A firm that rents out palletising and machine-tending cells needs a floor-mounted six-axis robot arm for heavy handling. Its customers are food, building-material and foundry plants that hire a cell for a season. The arm works two or three shifts in dust and splashed water, is set up by people who don't know it well, and then goes by lorry to the next site. There it is craned onto a steel floor plate that the firm already owns, and connected to one of the firm's own cabinets. It always works inside a guarded cell.

Pallets and conveyors stand all round the arm, so little of its turn may be lost. During set-up the arm will be driven into its end stops, which must hold and be replaceable on site. A load must stay up when power fails. Compressed air and control signals for the gripper must reach the elbow without loose lines that a pallet can catch.

| Target or limit | Value |
|---|---|
| Yearly volume | 300 |
| Payload | 80 kg, centred 200 mm beyond the tool face |
| Reach, turning axis to wrist centre | 2,200 mm |
| Dead angle of the turn | 15° at most |
| Speed of the three main axes; of the wrist axes | at least 110°/s; at least 170°/s |
| Repeatability | ±0.2 mm |
| Mass of the arm | 800 kg at most, lifted by one hook |
| End stops of the three main axes | hold the drives' full torque |
| Protection | IP54 |
| Supply, through the cabinet | 400 V, three-phase |
| Cabinet leads | two size 16 B connectors |
| Tool face | ISO 9409-1-125-6-M10 |
| Floor plate | four M20 on a 376 mm square; two 16 mm pins 608 mm apart on its diagonal |

The designer's answer:

**1. What 80 kg at full stretch asks.** With the arm level, the load's centre lies 1,900 + 180 + 200 = 2,280 mm from the shoulder axis, J2. The load alone asks 80 × 9.81 × 2.28 = 1,790 N m, and with the arm's own weight I estimate 4,180. The elbow, J3, holds 80 × 9.81 × 1.34 = 1,050 N m of load and about 1,552 in all. The wrist tilt, J5, holds 80 × 9.81 × 0.38 = 300 and about 310 in all. These figures size the drives.

**2. Dividing the reach.** J2 stands 300 mm ahead of the turning axis and 595 above the floor. The lower arm is 940 long. The forearm's axis runs 210 above J3 and reaches 937 to the wrist centre, so the reach is 300 + 940 + √(210² + 937²) = 2,200 mm.

**3. No balancer at the shoulder.** A spring or gas balancer would allow a smaller reducer, but it adds two pivots and a pressurised or preloaded unit to hire equipment. Without one, a 3,100 N m reducer would be overloaded by a third. I take a 4,900 N m unit, 17% above the holding torque.

**4. One arm beside the shoulder, not a fork.** The J2 motor lies on its axis and ends 85 + 357 = 442 mm from the middle plane; a fork's second side would have to pass outside it. One arm on the near side avoids this, and the reducer's main bearings take the overhang. The forearm returns to the middle plane, so its weight twists the lower arm. That is why the arm is a closed box between its hubs, about 206 × 139 mm at the waist with 14 mm walls.

**5. A hollow turning axis.** A motor on the J1 axis would push the leads outside, where ±175° of turn drags them round the base. So the motor stands beside the axis and drives a hollow reducer through 24:84 teeth, 138:1 in all. The leads rise through a lined tube. Over 1.1 m of each lies free in the base, so it twists by 175/1.1 = 159° a metre; the cable is rated for 180.

The mesh has 0.2 mm of backlash. At the flange that is 0.2/105/39.4 × 2,380 = 0.12 mm in all.

**6. Stops that can be hit.** On J1, a peg under the turret meets a stop on the base. A fixed post as wide as the lever's tip would stop it at ±172.6°; with a degree for braking, 17° of the turn would be dead. A lever that swings 13.5° each way moves contact to about ±176°, so the working range is ±175°.

At peak torque the peg takes 7,750/0.247 = 31 kN. That bends its 34 mm core with 1,630 N m, or 430 MPa, so it is quenched and tempered 42CrMo4. J2's buffers take 11,700/0.192 = 61 kN and J3's stop 3,920/0.1525 = 26 kN. Peg, lever and buffers are screwed on and replaceable.

**7. A narrow, light wrist.** A J5 motor on the tilt axis would reach at least 255 mm from the middle plane. Laid in the forearm and joined by a toothed belt (36:54), it lets the covers end at 146. Peak torque pulls the belt with 800/81/0.043 = 230 N before losses.

Everything beyond the elbow housing is aluminium where it can be: 1.8 kg more at 1 m from J3 would use up its 18 N m of margin. The J5 carrier's eight M8 screws, at 20 kN because they thread into aluminium, grip with 8 × 20 × 0.15 × 0.035 = 0.84 kN m against a 0.80 peak, so two pins back them up.

On J5's far side, friction alone would let an emergency stop of J4 shift the trunnion by 0.25 mm, more than the ±0.2 mm allowed. Two 6 mm pins therefore lock it to the tilt housing, in holes reamed through both once the bearing has centred it. J4's peak torque pushes across it with 1,150/0.18 = 6.4 kN; even without friction the pins press on the housing's wall with only 6,400/(2 × 6 × 8) = 67 MPa.

A tool that centres on the flange's outer rim needs the standard's 160 mm and wouldn't fit 150. Over the whole thickness the wider rim would add 0.5 kg and take 6 N m from J3, so only the front 10 mm are 160 across, for 0.19 kg and 2 N m. At 125° of tilt this rim would pass the forearm by 2 mm; J5 is kept to ±123°, which leaves 8.

**8. Drives against needs.**

| Axis | Holding need, N m | Rated / peak, N m | Speed | Motor speed |
|---|---|---|---|---|
| J1 | acceleration only | 3,100 / 7,750 | 130°/s | 2,990 rpm |
| J2 | 4,180 | 4,900 / 11,700 | 125°/s | 3,000 rpm |
| J3 | 1,552 | 1,570 / 3,920 | 124°/s | 3,000 rpm |
| J4 | 310 | 385 / 1,150 | 224°/s | 2,970 rpm |
| J5 | 310 | 320 / 800 | 190°/s | 3,850 rpm |
| J6 | load up to 217 mm off its axis | 170 / 510 | 285°/s | 2,990 rpm |

Every motor has a spring-applied brake. The J2 hub's 18 M10 screws at 38 kN and 6 M16 at 104 kN grip with 0.15 × (18 × 38 × 0.11 + 6 × 104 × 0.086) = 19 kN m, against a peak of 11.7.

**9. Lines along the arm.** One 40 mm conduit carries the upper leads and two air hoses. It bows outward across J2, runs in the lower arm and ends behind the elbow, where the gripper's outlets sit. The wrist leads run inside the forearm, in a slack helix that takes up J4's ±170°.

**Making, at 300 a year**
- Base, base ring, turret, lower arm and elbow housing: ductile iron, sand-cast with cores. Welded boxes would need many fitted plates for the same curved, closed shapes. Casting asks for draft, core openings and 3 mm of stock on machined faces.
- Forearm, tilt housing, covers and wrist cap: A356, sand-cast; the forearm's wall is 9 mm.
- Gears: 42CrMo4, hobbed, then induction-hardened. Peg, tubes, trunnion and tool flange: turned.
- Brackets, panel and small covers: laser-cut, bent where needed.
- Bought: motors, reducers, belt, bearing, seals, connectors, buffers and fasteners.

**Assembly and service**
1. Screw the J1 reducer into the turret on a bench.
2. Set the base on a trestle, fit the ring and lower the turret. Screw on carrier and cable tube through the 250 mm floor opening, lay the base's leads, then close it.
3. Fit the J1 motor and the J2 drive, then the lower arm.
4. Build the elbow with its J3 and J4 drives on a bench and hang it on the arm.
5. Build the tilt housing, set it in the forearm's fork and add the J5 reducer and the trunnion. Ream the trunnion's two pin holes and drive the pins in, then add the J5 motor and belt and slide the forearm over the lead pipe.
6. Pull the rest of the harness, close the covers, grease, and zero each axis at its marks.

In service, the wired panel swings out by 45° for the encoder battery, and the belt lies under one side cover.

**Check against the brief**

| Target | Verdict |
|---|---|
| 80 kg at 200 mm | to be tested in motion, and the holding torque measured: by estimate only 1% is in hand at J3 and 3% at J5 |
| Reach | met, 2,200 mm |
| Dead angle | met, 10° |
| Speeds | 124 and 190°/s at the slowest axes; to be tested, as the motors of J1, J2, J3 and J5 must run above rated speed |
| Repeatability | to be tested |
| Mass, one hook | mass met, 713 kg; a boss takes an M20 eye bolt for 1,200 kg, but whether the arm hangs level is to be tested |
| Stops at full torque | to be tested; replacement on site missed at the two lugs cast on the lower arm |
| Load held without power | to be tested |
| Lines to the elbow | air and signals reach it; not shown to be safe from pallets, as the conduit runs free across J2 (405 mm) and J3: a guard or a closer path has to be worked out |
| Two or three shifts, moves by lorry | not shown; the life of reducers, belt and leads has to be worked out for the duty cycle, and a pose and lashing points for the lorry |
| IP54 | to be tested |
| Supply, connectors, floor plate | met in size: 400 V motors, two 16 B housings, four 22 mm holes on a 376 mm square, two of 16 mm 608 mm apart; the buyer must still say whether the cabinet leads' inserts match |
| Tool face | met: six M10 threads on 125 mm, 10 mm dowel, 80 mm recess and the standard's 160 mm rim |
| 300 a year | processes suit it; not costed |

**Weak spots, all still open**
- The stops are sized for the loaded arm at a fifth of full speed. A runaway at full speed yields the peg or the buffers, which are then replaced, or a lug cast on the lower arm, which means a new arm casting. So the brief's wish for stops that can be replaced on site is missed at J2 and J3. The arm's two lugs must become separate pieces, replaceable on site, that hold the drives' full torque but yield before any casting does. How they pass 61 and 26 kN into the arm's 14 mm walls, and whether they and the J1 peg still stop the arm at full speed, has to be worked out.
- The thin margins at J3 and J5 leave no room for a heavier gripper or a longer load. If the measured holding torque exceeds 1,570 N m at J3 or 320 at J5, that axis needs a stronger drive before release.

The model that follows doesn't have the separate lugs yet. Please don't release it for making without them.

design.py (build123d, millimetres) builds the pieces and their assembly, and ends with product, the parts list, where each made piece names the folder of its shop programs. Its other words: bodies: what moves as one, the first standing still; joins: how the copies of a body hold; joints: a tree, each at 0 in the pose drawn; stops: copies that meet at the end of a range; couples: gears, screws, belts and cables; followers: pushed along until they touch; cables: drawn only; order: each copy with the way it comes from, and how far; show: about six seconds of the product at work; stands: false if it is held, hung or bolted down; mounted: what a wall, door or bench holds; pushed: stays until it is moved on; yearly: how many are made in a year; spec: the ratings, loads, sizes and flows of such a product; drives: what moves each axis; tools: tool points with their payload; unit: two parts of one bought reducer or screw; tolerances: datums, sizes and fits that matter, by piece. Part 1 of 5:

FILE: design.py
"""Six-axis floor robot for 80 kg at 2,200 mm: iron base, turret, lower arm and elbow, aluminium forearm and wrist."""

import functools
import math
from bisect import bisect
from itertools import accumulate
from typing import NamedTuple

from build123d import *


# ---------------------------------------------------------------- records

PITCH = {3: 0.5, 4: 0.7, 5: 0.8, 6: 1, 8: 1.25, 10: 1.5, 12: 1.75, 16: 2, 20: 2.5}
TAP_DRILL = {3: 2.5, 4: 3.3, 5: 4.2, 6: 5, 8: 6.8, 10: 8.5, 12: 10.2, 16: 14, 20: 17.5}
CLEARANCE = {3: 3.4, 4: 4.5, 5: 5.5, 6: 6.6, 8: 9, 10: 11, 12: 13.5, 16: 17.5}
COUNTERBORE = {3: 6.5, 4: 8, 5: 10, 6: 11, 8: 15, 10: 18, 12: 20, 16: 26}
# Head diameter, head height and key
HEADS = {
    "ISO4762": {3: (5.5, 3, 2.5), 4: (7, 4, 3), 5: (8.5, 5, 4), 6: (10, 6, 5), 8: (13, 8, 6), 10: (16, 10, 8), 12: (18, 12, 10), 16: (24, 16, 14)},
    "ISO7380": {3: (5.7, 1.65, 2), 4: (7.6, 2.2, 2.5), 5: (9.5, 2.75, 3), 6: (10.5, 3.3, 4)},
}
BUTTON = "ISO7380"
CENTRE = ((0, 0),)


class Holes(NamedTuple):
    """Like holes along the z of a plane, at full diameter from level start to level end."""

    at: Plane
    points: tuple
    start: float
    end: float
    d: float
    kind: str = "drill"  # drill, tap or ream
    sink: tuple = ()  # counterbore: diameter and depth
    fine: float = 0  # pitch of a fine thread

    @property
    def way(self):
        return 1 if self.end > self.start else -1

    @property
    def pitch(self):
        return self.fine or PITCH[self.d]

    @property
    def drill(self):
        if self.kind == "tap":
            return self.d - self.fine if self.fine else TAP_DRILL[self.d]
        return self.d - (0.2 if self.d <= 13 else 0.5) if self.kind == "ream" else self.d

    @property
    def depth(self):
        return abs(self.end - self.start)

    @property
    def drill_depth(self):
        return self.depth + (2 * self.pitch if self.kind == "tap" else 1 if self.kind == "ream" else 0)


class Bolts(NamedTuple):
    """Like screws along the z of a plane: the heads bear at level seat, and the thread is entered at level face."""

    at: Plane
    points: tuple
    d: int
    seat: float
    face: float
    length: int
    standard: str = "ISO4762"
    sunk: float = 0  # depth of the counterbore

    @property
    def way(self):
        return 1 if self.face > self.seat else -1

    @property
    def own(self):
        """The same screws in the coordinates of the piece that lies on their plane."""
        return self._replace(at=Plane.XY)

    @property
    def clear(self):
        sink = (COUNTERBORE[self.d], self.sunk) if self.sunk else ()
        return Holes(self.at, self.points, self.seat - self.way * self.sunk, self.face + self.way, CLEARANCE[self.d], sink=sink)

    @property
    def tapped(self):
        return Holes(self.at, self.points, self.face, self.seat + self.way * (self.length + 2 * PITCH[self.d]), self.d, "tap")

    def tapped_through(self, wall):
        return self.tapped._replace(end=self.face + self.way * (wall + 2.5 * PITCH[self.d]))

    @property
    def places(self):
        return [self.at.location * Pos(x, y, self.seat) * Rot(180 * (self.way > 0), 0, 0) for x, y in self.points]


class Dowels(NamedTuple):
    """Pins along the z of a plane, half on each side of the joint at level face; the x of each points away from the plane's origin."""

    at: Plane
    points: tuple
    size: tuple  # diameter and length
    face: float = 0
    way: int = 1  # in which they stand out of the piece that they are pressed into

    @property
    def own(self):
        return self._replace(at=Plane.XY)

    def holes(self, way):
        """The blind holes on one side of the joint."""
        return Holes(self.at, self.points, self.face, self.face + way * (self.size[1] + 1) / 2, self.size[0], "ream")

    @property
    def places(self):
        upright = Rot(180 * (self.way < 0), 0, 0) * Pos(0, 0, -self.size[1] / 2)
        return [self.at.location * Pos(x, y, self.face) * Rot(0, 0, math.degrees(math.atan2(y, x))) * upright for x, y in self.points]


class ORing(NamedTuple):
    """In a face groove it is squeezed by a fifth, in a radial one by a sixth."""

    bore: float
    cord: float = 3

    @property
    def depth(self):
        return 0.8 * self.cord


class Motor(NamedTuple):
    """AC servo motor with brake and absolute encoder. Its origin is on the flange face; the shaft points to +z, key and plugs to +x."""

    name: str
    frame: float
    flange: float  # thickness
    length: float  # to the end of the brake housing
    brake: float
    cap: tuple  # encoder: diameter and height
    pilot: float
    bolt_circle: float
    screw: int
    shaft: float
    collar: float  # flange face to the shaft's shoulder
    tip: float  # flange face to the shaft's end
    key: tuple  # DIN 6885: width, and depth in the hub
    end_screw: int
    plug: tuple  # power plug: diameter, and how far it stands out
    kg: float
    pilot_length: float

    @property
    def o_ring(self):
        """It lies round the pilot, in a gland of the casting."""
        return ORing(round(self.pilot), 1.5)

    @property
    def gland_d(self):
        return self.pilot + 2.8 * self.o_ring.cord

    @property
    def points(self):
        return ring(self.bolt_circle, 4, 45)


class Reducer(NamedTuple):
    """Two-stage cycloidal reducer. Its origin is on the carrier's output face; its body lies toward -z."""

    name: str
    ratio: float
    flange_d: float
    body_d: float
    carrier_d: float
    input_d: float
    nose: float  # output face to the case
    front: float  # output face to the case's flange
    flange: float  # thickness
    length: float
    kg: float
    o_ring: ORing  # in the carrier's output face

    @property
    def back(self):
        return self.front + self.flange

    @property
    def bore(self):
        return (self.body_d + self.carrier_d) / 2


class Gear(NamedTuple):
    module: float
    teeth: int
    width: float

    @property
    def radius(self):
        return self.module * self.teeth / 2


def polar(radius, angle, x=0, y=0):
    return x + radius * math.cos(math.radians(angle)), y + radius * math.sin(math.radians(angle))


def ring(d, count, start=0):
    return tuple(polar(d / 2, start + 360 * k / count) for k in range(count))


def at_angles(d, angles):
    return tuple(polar(d / 2, a) for a in angles)


def clusters(d, start, offsets):
    return at_angles(d, [start + 120 * k + a for k in range(3) for a in offsets])


def corners(length, width, x=0, y=0):
    return tuple((x + i * length / 2, y + j * width / 2) for i, j in ((1, 1), (-1, 1), (-1, -1), (1, -1)))


def pair(pitch, x=0, y=0):
    return (x - pitch / 2, y), (x + pitch / 2, y)


def both_sides(half):
    """A list of (x, y, ...) followed by its mirror image in y, so that it closes an outline."""
    return (*half, *((x, -y, *rest) for x, y, *rest in reversed(half) if y))


def plane(origin, x, z):
    return Plane(origin=origin, x_dir=x, z_dir=z)


PX, NX, PY, NY, PZ, NZ = (1, 0, 0), (-1, 0, 0), (0, 1, 0), (0, -1, 0), (0, 0, 1), (0, 0, -1)

# ---------------------------------------------------------------- axes

J2_OFFSET, J2_HEIGHT = 300, 595
ARM_LENGTH = 940
J4_OFFSET = 210
FOREARM_LENGTH = 937
FLANGE_REACH = 180
J2_POSE, J3_POSE, J5_POSE = 108, 4, -88  # J2 from forward level, J3 from square, J5 from straight
J2_RANGE, J3_RANGE, OVERRUN = (-50, 158), (-80, 160), 2  # their hard stops lie this far beyond both ends

# Frames of the links above the turret: x along the link, z along the pitch axes toward the near side
GROUND = Location()
SHOULDER = plane((J2_OFFSET, 0, J2_HEIGHT), PX, NY)
ARM = SHOULDER.location * Rot(0, 0, J2_POSE)
ELBOW = ARM * Pos(ARM_LENGTH, 0) * Rot(0, 0, J3_POSE - 90)
FOREARM = ELBOW * Pos(0, J4_OFFSET)
WRIST = FOREARM * Pos(FOREARM_LENGTH, 0) * Rot(0, 0, J5_POSE)
ROLL = Plane.YZ  # z along a link's x

STOCK = 3  # on cast faces that are machined
PRINT = 40  # length of core prints
FIT, LARGE_FIT = 0.04, 0.16  # come off pilots and spigots
RUN = 0.1  # play of what turns inside a bought unit
LEAD_IN = 1
GLUE_GAP = 0.3  # on the diameter of a glued seat
GASKET, GASKET_GAP = 1.5, 1.2  # free and squeezed
BACKLASH = 0.1  # of each gear: a mesh runs free with its centres 0.27 too close, and fits, set-up and hardening take 0.21 at most; 0.1 at the tool from J1
CONDUIT_D = 40
PLUG_D, PLUG_PITCH, PLUG_LENGTH = 10, 1, 8  # DIN 906 taper plugs; on the hubs, DIN 908 with a sealing ring
PAD_HOLES = 50  # accessory pads
NOTCH = (2, 1.5)

# ---------------------------------------------------------------- drives: makes and ratings

MOTOR_FITTINGS = "with 24 V brake, absolute encoder and shaft seal"
LARGE_MOTOR = Motor(f"AC servo motor 180 frame, 400 V 5.5 kW 35 N m, {MOTOR_FITTINGS}", 180, 20, 273, 124, (84, 30), 114.3, 200, 12, 35, 18, 66, (10, 3.3), 8, (34, 88), 30.5, 4)
SHOULDER_MOTOR = LARGE_MOTOR._replace(name=f"AC servo motor 180 frame, 400 V 7.5 kW 48 N m, {MOTOR_FITTINGS}", length=327, kg=40)
ELBOW_MOTOR = LARGE_MOTOR._replace(name=f"AC servo motor 180 frame, 400 V 3 kW 19.1 N m, {MOTOR_FITTINGS}", length=205, brake=76, kg=21)
ROLL_MOTOR = Motor(f"AC servo motor 100 frame, 400 V 1.8 kW 5.7 N m, {MOTOR_FITTINGS}", 104, 12, 166, 52, (80, 22), 95, 115, 8, 22, 6, 38, (6, 2.8), 6, (24, 50), 7.5, 5)
WRIST_MOTOR = Motor(f"AC servo motor 80 frame, 400 V 1 kW 3.2 N m, {MOTOR_FITTINGS}", 80, 10, 138, 42, (66, 22), 70, 90, 6, 19, 6, 37, (6, 2.8), 6, (12, 17), 3.9, 3)

J1_REDUCER = Reducer("hollow cycloidal reducer 356 mm, 39.4:1, 3100 N m", 39.4, 356, 310, 270, 130, 8, 47, 32, 100, 58, ORing(150))
J2_REDUCER = Reducer("cycloidal reducer 325 mm, heavy series (size 500N), 144:1, 4900 N m", 144, 325, 284, 245, 36, 8, 35, 30, 123, 57, ORing(50))
J3_REDUCER = Reducer("cycloidal reducer 280 mm (size 160E), 145:1, 1570 N m", 145, 280, 240, 204, 32, 8, 35, 25, 104, 27, ORing(50))
J4_REDUCER = Reducer("hollow cycloidal reducer 222 mm, 32.5:1, 490 N m", 32.5, 222, 182, 150, 72, 8, 28, 20, 74, 13.5, ORing(85))
J5_REDUCER = Reducer("sealed cycloidal reducer 152 mm with input shaft, greased for life, 81:1, 320 N m", 81, 152, 126, 92, 26, 16, 37, 12, 56, 4.6, ORing(82, 2))
J6_REDUCER = Reducer("cycloidal reducer 146 mm, 63:1, 245 N m", 63, 146, 118, 100, 18, 5, 21, 16, 62, 5, ORing(30))
J1_PILOT_D = J1_REDUCER.body_d + LARGE_FIT - FIT  # milled, so wider than H7
GREASE_PORT_D, PORT_RING = 8, ORing(12, 2)  # in the J2 and J3 carriers, under the hub plugs
J2_FLANGE_ROOM, J3_FLANGE_ROOM, J4_FLANGE_ROOM = 328, 282, 226
LARGE_MOTOR_SEAT, ROLL_MOTOR_SEAT, WRIST_MOTOR_SEAT = (185, 185, 16), (110, 110, 19), (86, 86, 9.5)  # sides and corner radius
# In place of ground flanks: hobbed to size in tempered steel, then hardened by induction, which hardly moves them
J1_PINION, J1_WHEEL = Gear(2.5, 24, 28), Gear(2.5, 84, 24)
J4_PINION, J4_WHEEL = Gear(2, 27, 18), Gear(2, 66, 16)
J1_PINION_HUB, J4_PINION_HUB = 52, 38
J1_WHEEL_GAP, J4_WHEEL_GAP = 19, 16  # reducer's back to the wheel
WHEEL_RECESS = 4
KEY_PLAY = 0.06  # a hub's keyway is D10, the sliding fit of DIN 6885; the end screw clamps the hub
GEAR_PROUD = 1  # hubs stand over the shaft's end, so that the end washer clamps them
GLAND_WIDTH, GLAND_STEP = 3.5, 5  # of a radial O-ring's groove: along the axis, and on the diameter
J1_END_WASHER, J4_END_WASHER = (46, 5), (32, 3)  # hardened, as they bridge the bore

# ---------------------------------------------------------------- base

BASE_TOP = 215
FLOOR_GAP, BASE_FLOOR = 4, 18
BASE_BARREL = ((233.5, -22), (216, 165, 200), (213, BASE_TOP + STOCK))  # radius, height, blend
BASE_SPIGOT_D = 356
BASE_ROOM = ((208, BASE_FLOOR, 12), (194, 158, 20), (BASE_SPIGOT_D / 2 - STOCK, 186, 10))
ANCHOR_SQUARE, ANCHOR_D, ANCHOR_PAD_D = 376, 22, 110
FOOT_TOP, FOOT_PLAN = 37, both_sides(((175, -86), (270, -83, 30), (324, -29, 10)))  # x along the diagonal
BASE_BEAD = (478, 13)  # round the foot of the barrel: diameter and top
RIB_OFFSET, RIB_THICK = 70, 16
RIB_SHAPE = ((170, -10), (262, -10), (211, 166, 8), (170, 172))
PANEL_FACE, BOX_TOP = -370, 160
BOX_PLAN = both_sides(((PANEL_FACE - STOCK - 2, -158, 7), (-317, -158, 10), (-273, -114, 10), (-150, -114)))
BOX_ROOM = both_sides(((PANEL_FACE + 14, -141, 6), (-323, -141, 10), (-280, -98, 10), (-120, -98)))
BOX_WALL, BOX_MOUTH = 14, (268, 116)
PLINTH = (-364, 170, 150)  # rear end, top, width
STOP_BLOCK = ((-350, -180, 200), (-350, -269, 240), (-306, -270, 265))  # its three steps: rear, front and top
STOP_BLOCK_WIDTH, STOP_GAP, EAR_LEAN = 106, 58, 24
STOP_BLOCK_ROOM = ((-334, 140), (-220, 140), (-220, 184, 6), (-284, 184, 6), (-284, 226, 6), (-308, 226, 6), (-308, 200, 6), (-334, 200, 6))
LEVER_PIVOT, LEVER_SEAT = -326, 243
LEVER_SHAPE, LEVER_THICK, LEVER_SWING = ((0, 0, 23), (86, 0, 12)), 22, 13.5
LEVER_SLOT = (110, STOP_GAP, 10, LEVER_PIVOT + 20)
PIVOT_D, PIVOT_HEAD, PIVOT_SPIGOT = 28, (40, 9), 8
PIVOT_TOP = LEVER_SEAT + LEVER_THICK + 0.5 + PIVOT_HEAD[1]
BASE_HOLDING_HOLES = Holes(Plane.XY, ring(320, 8, 22.5), FLOOR_GAP, BASE_FLOOR + 3, PLUG_D, "tap", fine=PLUG_PITCH)  # for milling, then plugged
ANCHOR_HOLES = Holes(Plane.XY, corners(ANCHOR_SQUARE, ANCHOR_SQUARE), FOOT_TOP, -STOCK - 1, ANCHOR_D)
LOCATING_HOLES = Holes(Plane.XY, ring(608, 2, 45), FOOT_TOP, -2, 16, "ream")  # for two pins in the floor plate
# The J1 carrier's screws, the cable tube and the loops of the harness are reached through the floor, which a sunk cover closes
FLOOR_OPENING, BASE_COVER_D, BASE_COVER_THICK = 250, 288, 2
BASE_COVER, BASE_COVER_RECESS = plane((0, 0, FLOOR_GAP + 4), PX, NZ), BASE_COVER_D + 2
# A split frame on two ribs of the connector box grips each of the nine leads (x, y, diameter), so that no twist or pull reaches the panel
HARNESS_CLAMP, HARNESS_CLAMP_SIZE, HARNESS_CLAMP_HOLES = plane((-232, 0, 70), NY, NX), (147, 58, 17), (130, 32)
HARNESS_LEADS = ((22, -11, 14), (44, 11, 14), (-44, -11, 7), (-22, -11, 7), (22, 11, 16), (-22, 11, 11), (0, -11, 8), (0, 11, 8), (44, -11, 8))
# Their service loops before that frame, which let the panel swing out by 45 degrees for wiring and for the battery (x, y, z, heading, climb)
SERVICE_LOOPS = (
    ((-311, 97, 69, -42, 17), (-296, 41, 79, -105, -4), (-286, -6, 66, -48, -18)),
    ((-319, 77, 92, -68, 13), (-308, -12, 97, -59, -4)),
    ((-314, 73, 26, 87, -29), (-315, 114, 35, 82, 52), (-305, 116, 66, -48, 48)),
    ((-334, 60, 67, 53, -21), (-324, 100, 46, 51, -29), (-294, 104, 28, -33, -21), (-277, 35, 42, -68, 45)),
    ((-317, 78, 116, -63, 21), (-306, 22, 116, -83, -26), (-280, -15, 88, -26, -25)),
    ((-330, 87, 74, 54, -47), (-313, 91, 43, -39, -56), (-302, 71, 25, -74, -18), (-295, 36, 31, -82, 37), (-282, 20, 63, 3, 57)),
    ((-312, -57, 49, -27, -1), (-269, -86, 84, -73, 82), (-286, -80, 116, 152, 26), (-324, -43, 102, 99, -42), (-302, -8, 85, 22, -3)),
    ((-298, -59, 40, 54, -13), (-286, -39, 35, 65, -11), (-321, 47, 33, 168, 39), (-337, 29, 75, -64, 45)),
    ((-295, -96, 82, 34, 29), (-283, -17, 132, 129, -1), (-328, 5, 96, -143, -68), (-296, -33, 52, -26, 2)),
)
CLAMP_RIB_GAP = 114

RING_D, RING_TOP, RING_BOTTOM = 424, 280, 180
RING_BOSSES, RING_BOSS_WIDTH, RING_NOTCH = 16, 27, 253
RING_BOLT_CIRCLE = 402
J1_FACE = 205
J1_UNIT = plane((0, 0, J1_FACE), PX, NZ)
RING_RECESS = 4
RING_UNDERSIDE = (160, 122)  # radius of the floor, and of its machined boss
RING_HOLDING_HOLES = Holes(Plane.XY, ring(298, 4, 45), RING_BOTTOM + 5, J1_FACE + 4, PLUG_D, "tap", fine=PLUG_PITCH)  # for milling, then plugged
# A hose leads J1's old grease from the ring's floor to a plug in the base's far wall
J1_DRAIN = Holes(Plane.XY, ((-63, 0),), RING_BOTTOM, J1_FACE + 3, PLUG_D, "tap", fine=PLUG_PITCH)
DRAIN_OUTLET, DRAIN_WALL = Holes(plane((0, 0, 125), PX, PY), CENTRE, 219.5, 194, PLUG_D, "tap", fine=PLUG_PITCH), 197
NIPPLE_LENGTH, NIPPLE_GAP = 20, 2  # its taper thread draws tight before the hexagon seats
NIPPLES = (plane((*J1_DRAIN.points[0], RING_BOTTOM), PY, NZ), plane(DRAIN_OUTLET.at.offset(DRAIN_WALL).origin, PX, NY))
J1_MARK, J1_MARK_SIZE, J1_MARK_TAB = Plane((0, -222, RING_TOP)), (102, 36, 2), (16, 16)  # length, width, thickness; width and height of its tip

# The wrist leads lie slack in a pipe that carries their grommet to the far end of the forearm's neck: outside, bore and length
LEAD_PIPE, LEAD_HELIX = (75, 70, 300), (25, 3.75, 60)  # their lay in it: radius, turns, and distance from its ends
# Cable tubes, and the head of that pipe: outside, bore, flange diameter, flange thickness, length
J1_TUBE, J4_TUBE, PIPE_HEAD = (80, 72, 108, 8, 192), (40, 32, LEAD_PIPE[1] - GLUE_GAP, 9, 150), (LEAD_PIPE[1] - GLUE_GAP, 62, 92, 9, 12)
TUBE_NOSES, NOSE_ANGLE = {J1_TUBE: 75.5, J4_TUBE: 36.8}, 20  # DIN 3760 lead-ins; the base ring and the J4 ring guide their tubes into the lips
LINER_BORE, LINER_MOUTH = 68, (84, 7, 5)  # polyamide, in the J1 tube; its bell mouth: diameter, height and radius
# Where the conduit and the leads of J1 and J2 lie in their grommet on the turret, and the wrist leads in their tube and in their grommet (x, y, diameter)
J1_BUNDLE = ((0, -11, CONDUIT_D), (-9, 22, 14), (9, 22, 14), (-24, 10, 7), (24, 10, 7))
J4_BUNDLE, J4_GRIP = (tuple((*p, 6) for p in corners(side, side)) for side in (10, 28))
# A grommet is slit to each lead; its seat closes the slits, and a ring clamps its rim
GROMMET, GROMMET_SEAT, GROMMET_SQUEEZE, GROMMET_SLIT, GROMMET_RING = 6, 5, 0.6, 0.4, 2
J1_GROMMET, J4_GROMMET = (82, 72, 2.4), (68, PIPE_HEAD[1], 2)  # seat, opening, and oversize of the rubber
J1_SEAL, J4_SEAL, J5_SEAL = (80, 100, 10), (40, 52, 7), (70, 78, 5)

PANEL_SIZE, PANEL_THICK = (310, 156), 4
PANEL = plane((PANEL_FACE - GASKET_GAP, 0, (BOX_TOP + FLOOR_GAP) / 2), NY, NX)
SOCKETS = ((-108, 0), (-50, 0))  # power and signals; size 16 B heavy-duty housings
SOCKET_FLANGE, SOCKET_HOLES, SOCKET_CUTOUT, SOCKET_HOOD, SOCKET_HEIGHT = (43, 113), (32, 103), (35, 86), (40, 90), 29
# Contacts (diameter, places): three modules of four for 40 A and one of six for 16 A; 72 for 10 A
POWER_CONTACTS = ((5, [(x, y) for x in (-10.5, -3.5, 3.5, 10.5) for y in (-22.5, -7.5, 7.5)]), (3, [(x, y) for x in (-8, 0, 8) for y in (19, 26)]))
SIGNAL_CONTACTS = ((2, [(4.6 * (i - 2.5), 5.2 * (j - 5.5)) for i in range(6) for j in range(12)]),)
SOCKET_GASKET, SOCKET_LIFT = 2.5, 2  # free and squeezed
USER_SOCKET = Holes(Plane.XY, ((48, -28),), PANEL_THICK, -4, 20, "tap", fine=1.5)
AIR_UNIONS = Holes(Plane.XY, pair(32, 102, -28), PANEL_THICK, -4, 12, "tap", fine=1.5)
BOARD_SIZE, BOARD_HOLES, BOARD_THICK, BOARD_CENTRE = (76, 44), (66, 34), 1.6, (82, 28)
BOARD_INPUT, BOARD_OUTPUT = (-24, 0), (22, 0)  # its two plugs
STANDOFF_D, STANDOFF_LENGTH, STANDOFF_THREAD = {3: 4.2, 5: 7.2}, 14, 6.5  # blind, so that no hole passes the panel's gasket
BATTERY_SIZE, BATTERY_CENTRE, BATTERY_EARS = (24, 58, 22), (8, 8), 70
PANEL_EARTH = (-14, -42)


def behind_panel(centre):
    """A plane on the standoffs' ends that faces into the base."""
    return Plane(PANEL.location * Pos(*centre, PANEL_THICK - STANDOFF_LENGTH) * Rot(180, 0, 0))


BOARD, BATTERY = behind_panel(BOARD_CENTRE), behind_panel(BATTERY_CENTRE)
EARTHS = (plane((-338, 80, 33), PY, NX), Plane(behind_panel(PANEL_EARTH).location * Rot(0, 0, 180)))  # on a boss in the base, and on the panel
LUG_THICK, LUG_LENGTH = 1, 20

# ---------------------------------------------------------------- turret

TURRET_FACE = J1_FACE + J1_REDUCER.back
SKIRT_D = 374  # as cast it passes 5 inside the heads of the ring screws
DISH_BOTTOM, DISH_RIM, DISH_FLOOR, DISH_WALL = 306, 389, 322, 13
DISH_R, DISH_FLARE = 231, 11
DISH_EDGE = (3.5, 214, 128)  # the rounding of its near rim: radius, first angle and arc
J1_CENTRES = J1_PINION.radius + J1_WHEEL.radius
DISH_BULGE = ((70, 208, 50), (-70, 208, 50))  # round the J1 motor
DECK_D, DECK_TOP, DECK_SEAT = 366, 372, 369
GEAR_ROOM_D, GEAR_ROOM_TOP = 228, 355
J1_BODY_END = J1_FACE + J1_REDUCER.length + 3  # each pilot bore is milled past the end of its reducer
J1_MOTOR = plane((0, J1_CENTRES, DISH_RIM), NX, NZ)
J1_MOTOR_PAD, J1_COLLAR_D = 170, 112
J1_PINION_ROOM = ((10, J1_BODY_END - 2), (39, 319), (39, GEAR_ROOM_TOP + 4))  # its floor rises over the threads of the case screws
J1_COLLAR = Plane.XY.offset(DISH_RIM - 2)  # its grommet roofs the cable tube
DISH_DRAINS = Holes(Plane.XY, at_angles(394, (-50, 40, 180)), DISH_BOTTOM, DISH_FLOOR + 1, 10)
J1_SEAL_SEAT = GEAR_ROOM_TOP + J1_SEAL[2]
# An even ring of 36 screws holds the J1 case: from above into its threads where a driver reaches, and under shoulder and motor from below into the turret
J1_CASE_CIRCLE, J1_CASE_ANGLES = 334, range(-105, 250, 10)
J1_HIGH_ANGLES = J1_CASE_ANGLES[:6]
J1_LOW_ANGLES = (45, 55, *range(135, 200, 10), *range(225, 250, 10))
J1_UNDER_ANGLES = tuple(a for a in J1_CASE_ANGLES if a not in (*J1_HIGH_ANGLES, *J1_LOW_ANGLES))
J1_PLUGS = Holes(Plane.XY, pair(176, 0, -24), DECK_TOP, GEAR_ROOM_TOP - 3, PLUG_D, "tap", fine=PLUG_PITCH)
HUB_FACE = 135  # both hubs of the lower arm, from the robot's middle plane
J2_UNIT = SHOULDER.offset(HUB_FACE)
J2_SEAT = HUB_FACE - J2_REDUCER.back
SHOULDER_D, SHOULDER_NEAR, SHOULDER_FAR = 352, 80, -79
J2_MOTOR_SEAT = -85
J2_MOTOR = plane(SHOULDER.offset(J2_MOTOR_SEAT).origin, NX, NY)
J2_BODY_END, J2_ROOM, J2_SUMP = 8, (262, -55), (24, 30)  # the sump: its depth, and where it ends
J2_PLUGS = Holes(SHOULDER, at_angles(216, (-90, 0, 90)), SHOULDER_FAR, J2_ROOM[1] + 3, PLUG_D, "tap", fine=PLUG_PITCH)
SUPPORT_SHAPE = ((126, 310), (212, 310, 30), (350, 372, 300), (456, 478, 200), (474, 590), (126, 590))
SUPPORT_HALF = 77
SUPPORT_POCKETS = (
    ((138, 396, 5), (212, 396, 5), (216, 420, 5), (176, 448, 60), (148, 484, 4), (138, 484, 4)),
    ((230, 332, 5), (306, 367, 5), (284, 404, 5), (256, 406, 60), (232, 413, 5)),
    ((321, 376, 4), (352, 394, 60), (372, 413, 3), (334, 404, 60), (303, 403, 4)),
)
POCKET_FLOOR = 16  # from the middle plane
SUPPORT_ROOM = ((100, 326), (208, 326, 8), (208, 378, 8), (146, 378, 6), (128, 352), (100, 352))
CHEEK_SHAPE = ((-140, 366), (132, 366), (132, 634), (82, 562, 300), (-17, 472, 400), (-125, 390, 20))
CHEEK_THICK = 18
FAR_WALL_SHAPE = ((-260, DISH_RIM), (260, DISH_RIM), (260, 760), (208, 744), (135, 664, 200), (82, 590, 300), (-70, 440, 200), (-170, 418, 100), (-260, 404))
FAR_WALL_END = (205, 30, 14)  # it runs into the shoulder housing
WALL_WINDOW = (Plane(Pos(141, 149, 548) * Rot(0, 0, 32) * Rot(0, 90, 0)), 96)
LIFT_BOSS, LIFT_BOSS_D, LIFT_BOSS_TOP = (133, 18), 42, 700  # seat of a DIN 580 M20 eye bolt (1,200 kg), above the barrel
LIFT_SEAT_D = LIFT_BOSS_D + 8
DISH_PADS = ((-104, -232), (104, -232), (-38, 270), (38, 270))  # it lies on them for milling
DISH_PAD_SIZE, DISH_PAD_HEIGHT, DISH_PAD_HOLES = (67, 25), 348, 43
PEG_RADIUS, PEG_D, PEG_CORE, PEG_LENGTH, PEG_COLLAR, PEG_BOSS_D = 247, 40, 34, 72, 6, 70
PEG_SPIGOT = 40  # J1's peak torque bends the peg with 1,630 N m, or 430 MPa, which this length hands on to the iron
J1_POINTER = plane((0, -227, 316), NZ, NY)
# J2 stops: a lug of the lower arm, with a buffer on each side, meets one of two cast abutments; at peak torque 61 kN, or 29 MPa on the buffer
J2_LUG, J2_LUG_SIZE, J2_LUG_END = (192, -17.5), (54, 38), 86  # radius and angle on the arm
J2_BUFFER = (48, 48, 15, 4)  # length, width, thickness, steel back
ABUTMENT_SHAPE, ABUTMENT_TOP = ((140, 33), (217, 33, 3), (217, 52, 8), (140, 100)), 132
ABUTMENTS = tuple((Plane(SHOULDER.location * Rot(0, 0, end + side * OVERRUN + J2_LUG[1])), side) for end, side in zip(J2_RANGE, (-1, 1)))
J2_MARK_ANGLE = 75  # on the arm
J2_POINTER = Plane(SHOULDER.location * Rot(0, 0, 90 + J2_MARK_ANGLE) * Pos(178, 0, ABUTMENT_TOP) * Rot(0, 0, 180))

# Conduit brackets and saddles
SHEET = 4
SADDLE_HOLES, SADDLE_WIDTH, SADDLE_STRAP, SADDLE_SQUEEZE, SADDLE_SCREW = 62, 16, 2, 0.5, 4
RUN_HEIGHT, RUN_SPLAY = 451, 15  # the run leans outward into its bow across J2
SIDE_BRACKET = Plane(Pos(47, -188, DISH_RIM) * Rot(0, 0, 180 - RUN_SPLAY))
SIDE_BRACKET_FOOT, SIDE_BRACKET_PLATE = (70, 32), (-100, 40, 15, 104)  # width and length; from, to, lower and upper edge
SIDE_SADDLES = (16, -78)
REAR_BRACKET = plane((-192, -70, 400), NY, PZ)
REAR_BRACKET_FOOT, REAR_BRACKET_TOP, REAR_BRACKET_HOLES = (40, 60), 92, ((0, 26), (0, 50))
LEAD_CLAMP = plane((SUPPORT_SHAPE[0][0], 34, 528), PZ, NX)  # carries the leads of the J2 motor
LEAD_CLAMP_SIZE, LEAD_CLAMP_BORES = (48, 16, 22), ((13, 14), (-11, 7))  # bores: place and lead
SADDLE_PLATE = (82, 34, 2)  # under the saddle on the elbow
REAR_SADDLE = RUN_HEIGHT - REAR_BRACKET.origin.Z

# ---------------------------------------------------------------- lower arm

ARM_PARTING, ARM_WALL = 165, 14
ARM_ROWS = tuple(
    (x, y0, y1, z0, z1, (n, 3.5), ARM_PARTING)
    for x, y0, y1, z0, z1, n in (
        (-146, -141, 149, 143, 198, 4.5),
        (50, -137, 153, 143, 216, 4.5),
        (100, -127, 156, 143, 238, 4.5),
        (150, -113, 158, 143, 258, 4.3),
        (220, -88, 161, 143, 274, 4),
        (300, -66, 163, 143, 280, 4),
        (400, -48, 164, 143, 282, 4),
        (490, -42, 164, 143, 282, 4),
        (600, -48, 161, 143, 280, 4),
        (700, -65, 156, 143, 275, 4),
        (760, -79, 151, 143, 266, 4),
        (830, -98, 143, 143, 242, 4.3),
        (895, -113, 133, 143, 215, 4.5),
        (1062, -119, 124, 143, 196, 4.5),
    )
)
ARM_ENDS = dict(start=(146, "z"), end=(122, "z"))
HUB_FLOOR, HUB_PADS, SCOOP_FLOOR, HUB_RECESS = 158, 162, 172, 4
HUB_CENTRES = (0, ARM_LENGTH)
HUB_BOSS_D, HUB_ROOM_D = (264, 220), (254, 206)
SCOOPS = (((0, 0, 130), (118, 8, 97)), ((ARM_LENGTH, 0, 106), (818, 13, 80)))
J2_CARRIER, J3_CARRIER = (Plane((x, 0, HUB_FACE)) for x in HUB_CENTRES)
J2_CLUSTER, J3_CLUSTER = 5, 63
J2_SMALL, J2_LARGE = (220, (-34, -20.5, -7, 7, 20.5, 34)), (172, (-10, 10))  # bolt circle, angles in a cluster
J3_SMALL, J3_LARGE = (175, (-32, -21, 0, 21, 32)), (136, (-13, 13))
GREASE_PORTS = {J2_REDUCER: polar(J2_SMALL[0] / 2, J2_CLUSTER + 180), J3_REDUCER: polar(J3_SMALL[0] / 2, J3_CLUSTER - 60)}
HUB_PLUG_POINTS = tuple((centre + x, y) for centre, (x, y) in zip(HUB_CENTRES, GREASE_PORTS.values()))
HUB_PLUGS = Holes(Plane.XY, HUB_PLUG_POINTS, HUB_PADS, HUB_FACE - 3, PLUG_D, "tap", fine=PLUG_PITCH)
ARM_PADS = tuple(Plane(Pos(x, y, z) * Rot(0, 0, a)) for x, y, z, a in ((245, 46, 282, 102), (683, 51, 282, 90)))
ARM_PAD_SIZE = (70, 26)
ARM_BRACKETS = tuple(Plane(Pos(x, y, 181) * Rot(0, 0, a)) for x, y, a in ((133, 25, 12), (818, 28, 169)))
ARM_BRACKET_SIZE, ARM_BRACKET_SHIFT, ARM_BRACKET_HOLES = (108, 78), 22, both_sides(((44, -29),))
LUG_ROOT, LUG_DRAFT = ARM_PARTING - 8, 1.2
# J3 stop: an arc on the elbow housing, whose ends meet the buffers of a curved lug under the arm; at peak torque 26 kN on its two dowels
STOP_ARC, STOP_ANGLE, STOP_SPAN, STOP_THICK = (142, 163), 30, 56, 40  # radii, angle of its middle and angle that it spans
STOP_RADIUS = sum(STOP_ARC) / 2
J3_LUG_RADII, J3_LUG_END, J3_BUFFER = (143, 163), 87, (20, 38, 12, 3)
J3_LUG_MILLED, J3_LUG_STOCK = 124, STOCK + 1  # up to this level it passes the J3 reducer and the elbow, so both flanks are milled with the hub
J3_LUG_ANGLES = (J3_RANGE[1] - 90 + STOP_ANGLE + STOP_SPAN / 2 + OVERRUN, J3_RANGE[0] + 270 + STOP_ANGLE - STOP_SPAN / 2 - OVERRUN)  # of the buffers' faces
J3_LUG_SIDES = tuple(Pos(ARM_LENGTH, 0) * Rot(0, 0, a) * Pos(sum(J3_LUG_RADII) / 2, 0) * Rot(0, 0, turn) * Pos(0, 1 - J3_BUFFER[2]) for a, turn in zip(J3_LUG_ANGLES, (180, 0)))
J2_LUG_AT = Rot(0, 0, J2_LUG[1]) * Pos(J2_LUG[0], 0)


def lug_side(place, level):
    """A plane on the side of a lug that looks along the y of place; it leans with the draft."""
    return Plane(place * Pos(0, 0, LUG_ROOT) * Rot(-LUG_DRAFT, 0, 0) * Pos(0, 0, level - LUG_ROOT) * Rot(-90, 0, 0))


J2_BUFFERS = tuple(lug_side(J2_LUG_AT * Rot(0, 0, turn) * Pos(0, J2_LUG_SIZE[1] / 2), J2_LUG_END + J2_BUFFER[1] / 2) for turn in (0, 180))
J3_BUFFERS = tuple(lug_side(place, J3_LUG_END + J3_BUFFER[1] / 2) for place in J3_LUG_SIDES)
# Notched pads at the hubs' rims, for the pointers of J2 and J3
ARM_MARK_SIZE, ARM_MARK_END = 16, 132
ARM_MARKS = tuple(Plane(Pos(x, 0, ARM_MARK_END) * Rot(0, 0, a) * Pos(r, 0)) for x, a, r in zip(HUB_CENTRES, (J2_MARK_ANGLE, STOP_ANGLE + J3_POSE - 90), (147, 122)))

# ---------------------------------------------------------------- elbow

J3_UNIT = Plane.XY.offset(HUB_FACE)
J3_SEAT = HUB_FACE - J3_REDUCER.back
ELBOW_HUB_D, ELBOW_NEAR, ELBOW_FAR = 292, 82, -56
J3_MOTOR_SEAT = -62
J3_MOTOR = plane((0, 0, J3_MOTOR_SEAT), PY, PZ)
J3_BODY_END, J3_ROOM = 27, (224, -34)
J3_PLUGS = Holes(Plane.XY, at_angles(204, (180, 270, 0)), ELBOW_FAR, J3_ROOM[1] + 3, PLUG_D, "tap", fine=PLUG_PITCH)
LUG_CLEARANCE_D = 330
J4_AXIS = plane((0, J4_OFFSET, 0), PY, PX)  # x up, y toward the near side
BARREL_D, BARREL_FRONT, SHROUD_WALL = 254, 240, 11
BARREL_REAR = ((93, 380), (92, 262, 200), (62, 176, 90), (0, 144), (-60, 100), (-60, 380))  # what is cut away behind the barrel
NECK_SHAPE = ((24, 40), (112, -86), (146, -12, 200), (176, 66, 40), (234, 68), (234, 130), (24, 130))
NECK_SIDES = (-50, 52)
NECK_RIB, NECK_RIB_SIDES = ((140, 16), (152, 16), (170, 64, 90), (222, 134), (208, 134), (159, 68, 90)), (-66, 78)
NECK_ROOM, NECK_ROOM_SIDES = ((80, 30), (128, 30, 8), (156, 92, 12), (104, 134, 12), (60, 128, 8), (50, 80)), (-32, 36)
J4_MOTOR_CENTRE, J4_MOTOR_SEAT = (55, -75), 118
J4_MOTOR = plane(J4_AXIS.from_local_coords((*J4_MOTOR_CENTRE, J4_MOTOR_SEAT)), PZ, PX)
MOTOR_BULGE, MOTOR_BULGE_END = 134, 182
J4_FACE = 246
J4_UNIT = J4_AXIS.offset(J4_FACE)
J4_SEAT = J4_FACE - J4_REDUCER.back
J4_BODY_END, J4_GEAR_ROOM = 170, (146, 137)
J4_PINION_ROOM = (66, J4_BODY_END + 2)  # it opens into the milled pilot bore, so no lip stands between them
J4_PLUGS = Holes(J4_AXIS, ((-42, -38), (56, 22)), J4_MOTOR_SEAT - STOCK, J4_GEAR_ROOM[1] + 3, PLUG_D, "tap", fine=PLUG_PITCH)
POSTS, POST_D, POST_TOP = corners(68, 76, 181), 23, J4_OFFSET + 162
ELBOW_PADS = (plane((-88, 148, 14), PZ, PY), plane((-157, 45, 14), PZ, NX), plane((-157, -32, 14), PZ, NX))
ELBOW_PAD_SIZE = (76, 25)
SIDE_PAD, SIDE_PAD_SIZE, SIDE_PAD_HOLES = Plane((113, J4_OFFSET, 130)), (46, 56), corners(29, 41)
ELBOW_SADDLE = Plane(J4_AXIS.location * Rot(0, 0, 42) * Pos(130 + SADDLE_PLATE[2], 0, 181) * Rot(0, 90, 0))
FAR_BRACKET = plane((155, J4_OFFSET + J4_MOTOR_CENTRE[0], J4_MOTOR_CENTRE[1] - MOTOR_BULGE / 2 - 4), NY, NZ)  # a second rear bracket holds the conduit's end
J4_POINTER = Plane((222, J4_OFFSET, 129))
J4_NOTCH = 6  # length of the notches in the J4 ring, for this pointer, and in the top of the barrel, for the J4 mark
J3_STOP = Plane(Pos(0, 0, ELBOW_NEAR) * Rot(0, 0, STOP_ANGLE - 90))  # the arc's middle lies on its y
STOP_POINTER = plane((0, STOP_RADIUS, STOP_THICK), NY, PZ)
J3_POINTER = Plane(J3_STOP.location * STOP_POINTER.location)
PLUG_BRACKET = plane((J4_MOTOR_SEAT - STOCK, J4_OFFSET + 28, 56), NY, NX)
PLUG_BRACKET_FOOT, PLUG_BRACKET_TOP, PLUG_BRACKET_TAB = (86, 32), 120, (77, 38)  # the tab carries the user outlets: its edge, and where it begins
USER_OUTLET = USER_SOCKET._replace(at=plane((0, 0, 0), PZ, PY), points=((101, 58),))
AIR_OUTLETS = AIR_UNIONS._replace(at=USER_OUTLET.at, points=((73, 58), (52, 58)))
COUPLER_SIZE, COUPLER_PITCH, COUPLER_HEIGHT = (20, 56, 18), 46, 64
# A boot seals the conduit's end round its nine leads (x, y, diameter): J3, J4, the wrist's encoders and motors, user signals and air
CONDUIT_END, BOOT_SIZE = plane((30, 166, -150), PY, (-0.8, 0, 0.6)), (46, 26, 6)  # outside, length, floor
BOOT_LEADS = ((0, 0, 12), *((*p, d) for p, d in zip(ring(26, 8, 225), (7, 7, 9, 7, 9, 8, 8, 8))))

# ---------------------------------------------------------------- forearm

J4_RING_D, J4_RING_BACK, J4_RING_FRONT, J4_RING_SPIGOT = 254, 242, 266, (180, 9)
ROOT_FRONT, ROOT_BOLT_CIRCLE = 290, 236
J4_MARK, J4_MARK_SIZE = plane((276, J4_RING_D / 2 + 1, 0), PX, PY), (16, 22, 13, 32, 6)  # length, width, height, finger, gap under it
J4_MARK_TIP = 14  # length of its point
PIPE_END = plane((J4_RING_FRONT + LEAD_PIPE[2], 0, 0), PY, NX)
FOREARM_WALL = 9
FOREARM_ROWS = tuple(
    (x, -h, h, -w, w, n, 0)
    for x, h, w, n in (
        (280, 108, 108, 2),
        (345, 96, 95, 2),
        (410, 84, 84, 2),
        (490, 76, 89, 2.1),
        (550, 84, 100, 2.3),
        (610, 93, 111, 2.8),
        (700, 97, 121, 3.8),
        (780, 98, 123, 5),
        (880, 98, 123, 6),
        (1032, 97, 123, 6),
    )
)
FOREARM_END = (95, "z")
BAND = ((345, 36, 82), (660, 65, 126))  # the flat sides: x, half height, half width
BAND_SLOPE = math.atan2(BAND[1][2] - BAND[0][2], BAND[1][0] - BAND[0][0])
HATCH_X, HATCH_SIZE, HATCH_HOLES, HATCH_WINDOW = 543, (92, 66), (77, 51), (62, 40)
HATCH_THICK = 5  # stiff enough to press its gasket between the screws, and sunk on a milled seat
HATCH = Plane(Pos(HATCH_X, 0, BAND[0][2] + (HATCH_X - BAND[0][0]) * math.tan(BAND_SLOPE) - 2) * Rot(0, -math.degrees(BAND_SLOPE), 0)).offset(-STOCK)
FOREARM_PADS = (
    (plane((335, 0, 104), PY, PZ), (76, 22)),
    (plane((562, 92, 0), PZ, PY), (70, 18)),
    (plane((708, 101, 0), PZ, PY), (70, 18)),
    (plane((708, -101, 0), PZ, NY), (70, 18)),
)
FORK_ROOT, FORK_HALF, BULKHEAD = 768, 77, 14
COVER_SEAT, CHEEK_FLOOR = 128, 95
COVER_SHAPE = ((-243, 0, 73), (0, 0, 91))  # from J5
COVER_RIM, COVER_HEIGHT, COVER_WALL, COVER_EDGE = 13, 17, 5, 3
COVER_STEP = (6, 13, 35)  # its raised middle: how far it is set in, where it begins, and its slope
COVER_BLEND = ((COVER_SHAPE[0][0] - 2, 144, COVER_SEAT - 1), (-279, 134, 96))  # from the rear end of its seat into the flat side: x, diameter and level
COVER_POINTS = both_sides(((-268, -62), (-137, -74.5), (-5, -85), (85, 0)))
COVER_JACKS = both_sides(((-75, -79),))
COVERS = tuple(plane((FOREARM_LENGTH, 0, s * (COVER_SEAT + GASKET_GAP)), PX, (0, 0, s)) for s in (1, -1))
J5_AXIS = Plane((FOREARM_LENGTH, 0, 0))
J5_FACE = CHEEK_FLOOR - J5_REDUCER.front
J5_UNIT = plane((FOREARM_LENGTH, 0, J5_FACE), PX, NZ)
J5_POINTER_SIZE, CHEEK_PAD = (22, 18, 16, 2), 98  # width, foot, height, thickness; the pad that it stands on
J5_POINTER = plane((polar(CHEEK_PAD + J5_POINTER_SIZE[2], J5_POSE, FOREARM_LENGTH)[0], -CHEEK_PAD, FORK_HALF + 1), PX, NY)
CHEEK_BOSS, CHEEK_BOSS_D = plane((900, 100, 88), PX, PY), 12
# The J6 leads lie in two flat coils under the far cover, between this clamp and a grommet that turns with the trunnion
WRIST_CLAMP, WRIST_CLAMP_SIZE, WRIST_CLAMP_BORES = plane((790, 0, -CHEEK_FLOOR), PY, NZ), (30, 12, 12), ((8, 6), (-8, 6))
TRUNNION_LEADS = pair(9)
J6_COIL, J6_COIL_LEVELS = (70, 46, 2.25), (-109, -118)  # outer and inner radius, and turns

# J5 belt, HTD 5M, 15 wide
BELT_PITCH, BELT_TEETH, BELT_WIDTH, BELT_BACK, BELT_TOOTH, PITCH_LINE = 5, 140, 15, 1.6, 3.05, 0.57
MOTOR_PULLEY, DRIVEN_PULLEY = 36, 54  # J5's peak torque pulls with 275 N
GROOVE_DEPTH, GROOVE_ROOT, GROOVE_FLANK, GROOVE_TIP = 2.2, 1.6, 6, 0.5  # HTD 5M groove: depth, root radius, flank angle, tip radius
PULLEY_FACE, PULLEY_TOP, PULLEY_HUB_D, PULLEY_FLANGE = 16, 133, 32, (64, 2)
DRIVEN_COLLAR = PULLEY_TOP - PULLEY_FACE - 1
BELT_SPAN = BELT_PITCH * (BELT_TEETH - (MOTOR_PULLEY + DRIVEN_PULLEY) / 2) / 2
BELT_CENTRES = BELT_SPAN - (BELT_PITCH * (DRIVEN_PULLEY - MOTOR_PULLEY) / math.pi) ** 2 / (8 * BELT_SPAN)

J5_MOTOR = plane((FOREARM_LENGTH - BELT_CENTRES, 0, CHEEK_FLOOR), NX, PZ)
MOTOR_PLATE_THICK, MOTOR_PLATE_R, MOTOR_PLATE_END, MOTOR_PLATE_SLOT = 10, 55, (128, 61), (13, 7.2)  # it leads the motor's heat into the forearm
WASHERS = {6: (12, 6.4, 1.6), 8: (16, 8.4, 1.6), 10: (20, 10.5, 2)}  # ISO 7089
J5_BEARING = (60, 85, 13)  # 6912
BEARING_FLOAT, RETAINER = 0.3, (77, 116, 3)  # the reducer locates J5, so the outer ring may slide to both sides
BEARING_SEAT = J5_BEARING[2] + 2 * BEARING_FLOAT - CHEEK_FLOOR
TRUNNION_BORE, TRUNNION_SHOULDER, TRUNNION_RING = 32, 67, ORing(62)
TRUNNION_RECESS = J5_SEAL[0] + 0.4  # the bearing centres the trunnion before its screws are tightened

# ---------------------------------------------------------------- wrist

TILT_REAR, TILT_HALF, TILT_FAR, TILT_RECESS = -52, 57, -71, 3
TILT_POCKET = (90, -59, 45)  # width, far and near wall
TILT_EARS = (132, 14)  # width and thickness of the flange under the cap
J5_CARRIER = plane((0, 0, J5_FACE), PX, NZ)
TRUNNION = plane((0, 0, TILT_FAR + TILT_RECESS), PX, NZ)
TRUNNION_LENGTH = CHEEK_FLOOR + 1 + TILT_FAR + TILT_RECESS
J6_MOTOR_SEAT = 34
J6_MOTOR = plane((J6_MOTOR_SEAT, 0, 0), NZ, PX)
J6_FACE = 157
J6_UNIT = ROLL.offset(J6_FACE)
J6_SEAT = J6_FACE - J6_REDUCER.back
NOSE_CONE, J6_BODY_END = ((54, 48), (J6_REDUCER.flange_d / 2, 70)), 92
NOSE_MARK, NOSE_MARK_SIZE = Plane((J6_SEAT, 0, 75)), (16, 14)  # its notch serves the pointers of J5 and J6
NOSE_BOSS, NOSE_BOSS_D = Plane((110, -23, 73)), 12
J6_PLUGS = tuple(Holes(plane((84, 0, 0), PX, way), CENTRE, NOSE_CONE[1][0], 52, PLUG_D, "tap", fine=PLUG_PITCH) for way in (PY, NY))
CAP_SIZE, CAP_HEIGHT, CAP_WALL, CAP_FLANGE = (102, 116), 88, 4, 6
CAP_PANEL = (42, 49, 1.5)  # raised on the near side: width, height, thickness
CAP = plane((TILT_REAR, 0, (TILT_POCKET[1] + TILT_POCKET[2]) / 2), PY, NX)
# Tool flange to ISO 9409-1-125-6-M10; behind its rim it is narrower, to save weight and to seat the J6 pointer
FLANGE_RIM = (160, 10)  # diameter and thickness; it clears the forearm by 8 at J5's full tilt
FLANGE_D, FLANGE_RECESS, FLANGE_PILOT, FLANGE_CIRCLE, FLANGE_DOWEL = 150, 3, (80, 8), 125, 10
FLANGE_THICK = FLANGE_REACH - J6_FACE
POINTER, J6_POINTER_SIZE, POINTER_HOLES = (24, 3), (45, 2), both_sides(((0, -5.5),))  # length and thickness; that of J6 bridges the reducer's case
FLANGE_FLAT = plane((0, FLANGE_D / 2 - 0.9, 4), NZ, PY)
J6_POINTER = Plane(J6_UNIT.location * FLANGE_FLAT.location)


# ---------------------------------------------------------------- screws
# Cap screws are class 12.9, button heads 10.9. All but the earth screws are set with threadlocker, which also seals the through holes.
# Where thread or seat is aluminium they are tightened as class 8.8 (M8 to 20 kN, M10 to 32 kN), and the forearm's bear on washers.
# Short ones that hold covers, grommets, brackets, buffers, pinions and pulleys bear on serrated conical lock washers, which their heads hide
LOCK_WASHERS = {4: (7, 4.3, 0.5), 5: (9, 5.3, 0.6), 6: (10, 6.4, 0.7), 8: (13, 8.4, 0.8)}  # outside, bore and thickness, pressed flat


def motor_bolts(at, motor, length):
    return Bolts(at, motor.points, motor.screw, -motor.flange, 0, length)


def hub_bolts(at, start, pattern, d, length):
    return Bolts(at, clusters(pattern[0], start, pattern[1]), d, HUB_PADS - HUB_FACE, 0, length)


def saddle_bolts(at):
    return Bolts(at, pair(SADDLE_HOLES), SADDLE_SCREW, SADDLE_STRAP, -SADDLE_PLATE[2] if at is ELBOW_SADDLE else 0, 10, BUTTON)


def pointer_bolts(at, size=POINTER):
    return Bolts(at, POINTER_HOLES, 4, size[1], 0, 8, BUTTON)


def buffer_bolts(at, size, d, length):
    return Bolts(at, both_sides(((0, -size[1] / 4),)), d, size[3], 0, length, BUTTON, size[2] - size[3])


def end_bolt(at, motor, washer, length, standard="ISO4762"):
    return Bolts(at, CENTRE, motor.end_screw, motor.tip + GEAR_PROUD + washer[1], motor.tip, length, standard)


def draw_bolt(at, motor, length):
    return Bolts(at, CENTRE, motor.end_screw, motor.tip + length - 2 * motor.end_screw, motor.tip, length)


def wheel_plane(unit, reducer, gap, wheel, motor, pinion):
    """Where a centre gear lies, turned so that a tooth stands in the pinion's gap."""
    line = unit.to_local_coords(motor.origin)
    back = motor.to_local_coords(unit.origin)
    phase = math.degrees(math.atan2(back.Y, back.X)) * pinion.teeth / 360
    spin = math.degrees(math.atan2(line.Y, line.X)) - (0.5 - phase) * 360 / wheel.teeth
    return Plane(unit.location * Pos(0, 0, -reducer.length - gap - wheel.width) * Rot(0, 0, spin))


J1_GEAR = wheel_plane(J1_UNIT, J1_REDUCER, J1_WHEEL_GAP, J1_WHEEL, J1_MOTOR, J1_PINION)
J4_GEAR = wheel_plane(J4_UNIT, J4_REDUCER, J4_WHEEL_GAP, J4_WHEEL, J4_MOTOR, J4_PINION)
SADDLES = (
    *(Plane(SIDE_BRACKET.location * Pos(x, SHEET, RUN_HEIGHT - DISH_RIM) * Rot(-90, 0, 90)) for x in SIDE_SADDLES),
    Plane(REAR_BRACKET.location * Pos(0, 0, REAR_SADDLE) * Rot(90, 0, 90)),
    *(Plane(at.location * Pos(0, 0, SHEET) * Rot(0, 0, 90)) for at in ARM_BRACKETS),
    ELBOW_SADDLE,
    Plane(FAR_BRACKET.location * Pos(0, 0, REAR_SADDLE) * Rot(90, 0, 90)),
)
RING_POINTS = ring(RING_BOLT_CIRCLE, RING_BOSSES, -90 + 180 / RING_BOSSES)
RING_BOLTS = Bolts(Plane.XY, RING_POINTS[1:-1], 12, RING_TOP, BASE_TOP, 90)
MARK_BOLTS = Bolts(J1_MARK, tuple((x, y - J1_MARK.origin.Y) for x, y in (RING_POINTS[0], RING_POINTS[-1])), 12, J1_MARK_SIZE[2], BASE_TOP - RING_TOP, 90)
PIVOT_BOLT = Bolts(Plane((LEVER_PIVOT, 0, LEVER_SEAT)), CENTRE, 12, PIVOT_TOP - LEVER_SEAT - 12, -PIVOT_SPIGOT, 50, sunk=12)
PANEL_BOLTS = Bolts(PANEL, both_sides(((-145, -68), (0, -68), (145, -68))), 6, PANEL_THICK, -GASKET_GAP, 16, BUTTON)
BASE_COVER_BOLTS = Bolts(BASE_COVER, ring(270, 12), 5, GASKET_GAP + BASE_COVER_THICK, 0, 12, BUTTON)
HARNESS_CLAMP_BOLTS = Bolts(HARNESS_CLAMP, corners(*HARNESS_CLAMP_HOLES), 5, HARNESS_CLAMP_SIZE[2], 0, 30)
SOCKET_BOLTS = Bolts(PANEL, sum((corners(*SOCKET_HOLES, *c) for c in SOCKETS), ()), 4, PANEL_THICK + SOCKET_LIFT + 4, PANEL_THICK, 10, BUTTON)
BOARD_BOLTS = Bolts(BOARD, corners(*BOARD_HOLES), 3, BOARD_THICK, 0, 6)
BATTERY_BOLTS = Bolts(BATTERY, both_sides(((0, -BATTERY_EARS / 2),)), 3, 2, 0, 6)
EARTH_BOLTS = tuple(Bolts(at, CENTRE, 5, 2 * LUG_THICK, 0, 8) for at in EARTHS)
J1_CARRIER_BOLTS = Bolts(J1_UNIT, ring(220, 12, 15), 12, J1_FACE - RING_BOTTOM, 0, 45)
J1_TUBE_BOLTS = Bolts(plane((0, 0, RING_BOTTOM), PX, PZ), ring(97, 4, 45), 5, -J1_TUBE[3], 0, 20)
J1_GROMMET_BOLTS = Bolts(J1_COLLAR, ring(98, 4, 45), 5, GROMMET_RING, 0, 12)
J1_HIGH_BOLTS = Bolts(J1_UNIT, at_angles(J1_CASE_CIRCLE, [-a for a in J1_HIGH_ANGLES]), 12, J1_FACE - DISH_RIM, -J1_REDUCER.back, 130)
J1_LOW_BOLTS = Bolts(J1_UNIT, at_angles(J1_CASE_CIRCLE, [-a for a in J1_LOW_ANGLES]), 12, J1_FACE - DECK_SEAT, -J1_REDUCER.back, 110, sunk=DECK_TOP - DECK_SEAT)
J1_UNDER_BOLTS = Bolts(J1_UNIT, at_angles(J1_CASE_CIRCLE, [-a for a in J1_UNDER_ANGLES]), 12, -J1_REDUCER.front, -J1_REDUCER.back, 50)
J1_CASE_THREADS = Holes(Plane.XY, J1_HIGH_BOLTS.points + J1_LOW_BOLTS.points, -J1_REDUCER.back, -J1_REDUCER.front, 12, "tap")
J1_WHEEL_BOLTS = Bolts(J1_GEAR, ring(109, 6), 8, 9, J1_WHEEL.width - WHEEL_RECESS, 25, sunk=9)
J1_MOTOR_BOLTS = motor_bolts(J1_MOTOR, LARGE_MOTOR, 35)
PEG_BOLT = Bolts(plane((PEG_RADIUS, 0, DISH_BOTTOM), PX, NZ), CENTRE, 12, PEG_LENGTH - 13, -PEG_SPIGOT, 120, sunk=13)
J2_CASE_CIRCLE, J2_CASE_START, J3_CASE_CIRCLE, J4_CASE_CIRCLE, J5_CASE_CIRCLE, J6_CASE_CIRCLE = 304, 14, 260, 204, 139, 132
J2_CASE_BOLTS = Bolts(J2_UNIT, ring(J2_CASE_CIRCLE, 16, J2_CASE_START), 12, -J2_REDUCER.front, -J2_REDUCER.back, 50)
J2_SPARE_HOLES = Holes(Plane.XY, ring(J2_CASE_CIRCLE, 8, J2_CASE_START + 11.25), -J2_REDUCER.front, -J2_REDUCER.back, 10)
J2_MOTOR_BOLTS = motor_bolts(J2_MOTOR, SHOULDER_MOTOR, 35)
J2_BUFFER_BOLTS = tuple(buffer_bolts(at, J2_BUFFER, 6, 12) for at in J2_BUFFERS)
J3_BUFFER_BOLTS = tuple(buffer_bolts(at, J3_BUFFER, 4, 10) for at in J3_BUFFERS)
SIDE_BRACKET_BOLTS = Bolts(SIDE_BRACKET, pair(36, 0, 20), 6, SHEET, 0, 16, BUTTON)
REAR_BRACKET_BOLTS, FAR_BRACKET_BOLTS = (Bolts(at, REAR_BRACKET_HOLES, 6, SHEET, 0, 16, BUTTON) for at in (REAR_BRACKET, FAR_BRACKET))
LEAD_CLAMP_BOLT = Bolts(LEAD_CLAMP, CENTRE, 6, LEAD_CLAMP_SIZE[2], 0, 30)
J2_SMALL_BOLTS = hub_bolts(J2_CARRIER, J2_CLUSTER, J2_SMALL, 10, 45)
J2_LARGE_BOLTS = hub_bolts(J2_CARRIER, J2_CLUSTER, J2_LARGE, 16, 50)
J3_SMALL_BOLTS = hub_bolts(J3_CARRIER, J3_CLUSTER, J3_SMALL, 8, 40)
J3_LARGE_BOLTS = hub_bolts(J3_CARRIER, J3_CLUSTER, J3_LARGE, 16, 50)
ARM_BRACKET_BOLTS = tuple(Bolts(at, ARM_BRACKET_HOLES, 6, SHEET, 0, 16, BUTTON) for at in ARM_BRACKETS)
J3_CASE_BOLTS = Bolts(J3_UNIT, ring(J3_CASE_CIRCLE, 12), 12, -J3_REDUCER.front, -J3_REDUCER.back, 45)
J3_SPARE_HOLES = Holes(Plane.XY, at_angles(J3_CASE_CIRCLE, (105, 135, 285, 315)), -J3_REDUCER.front, -J3_REDUCER.back, 10)
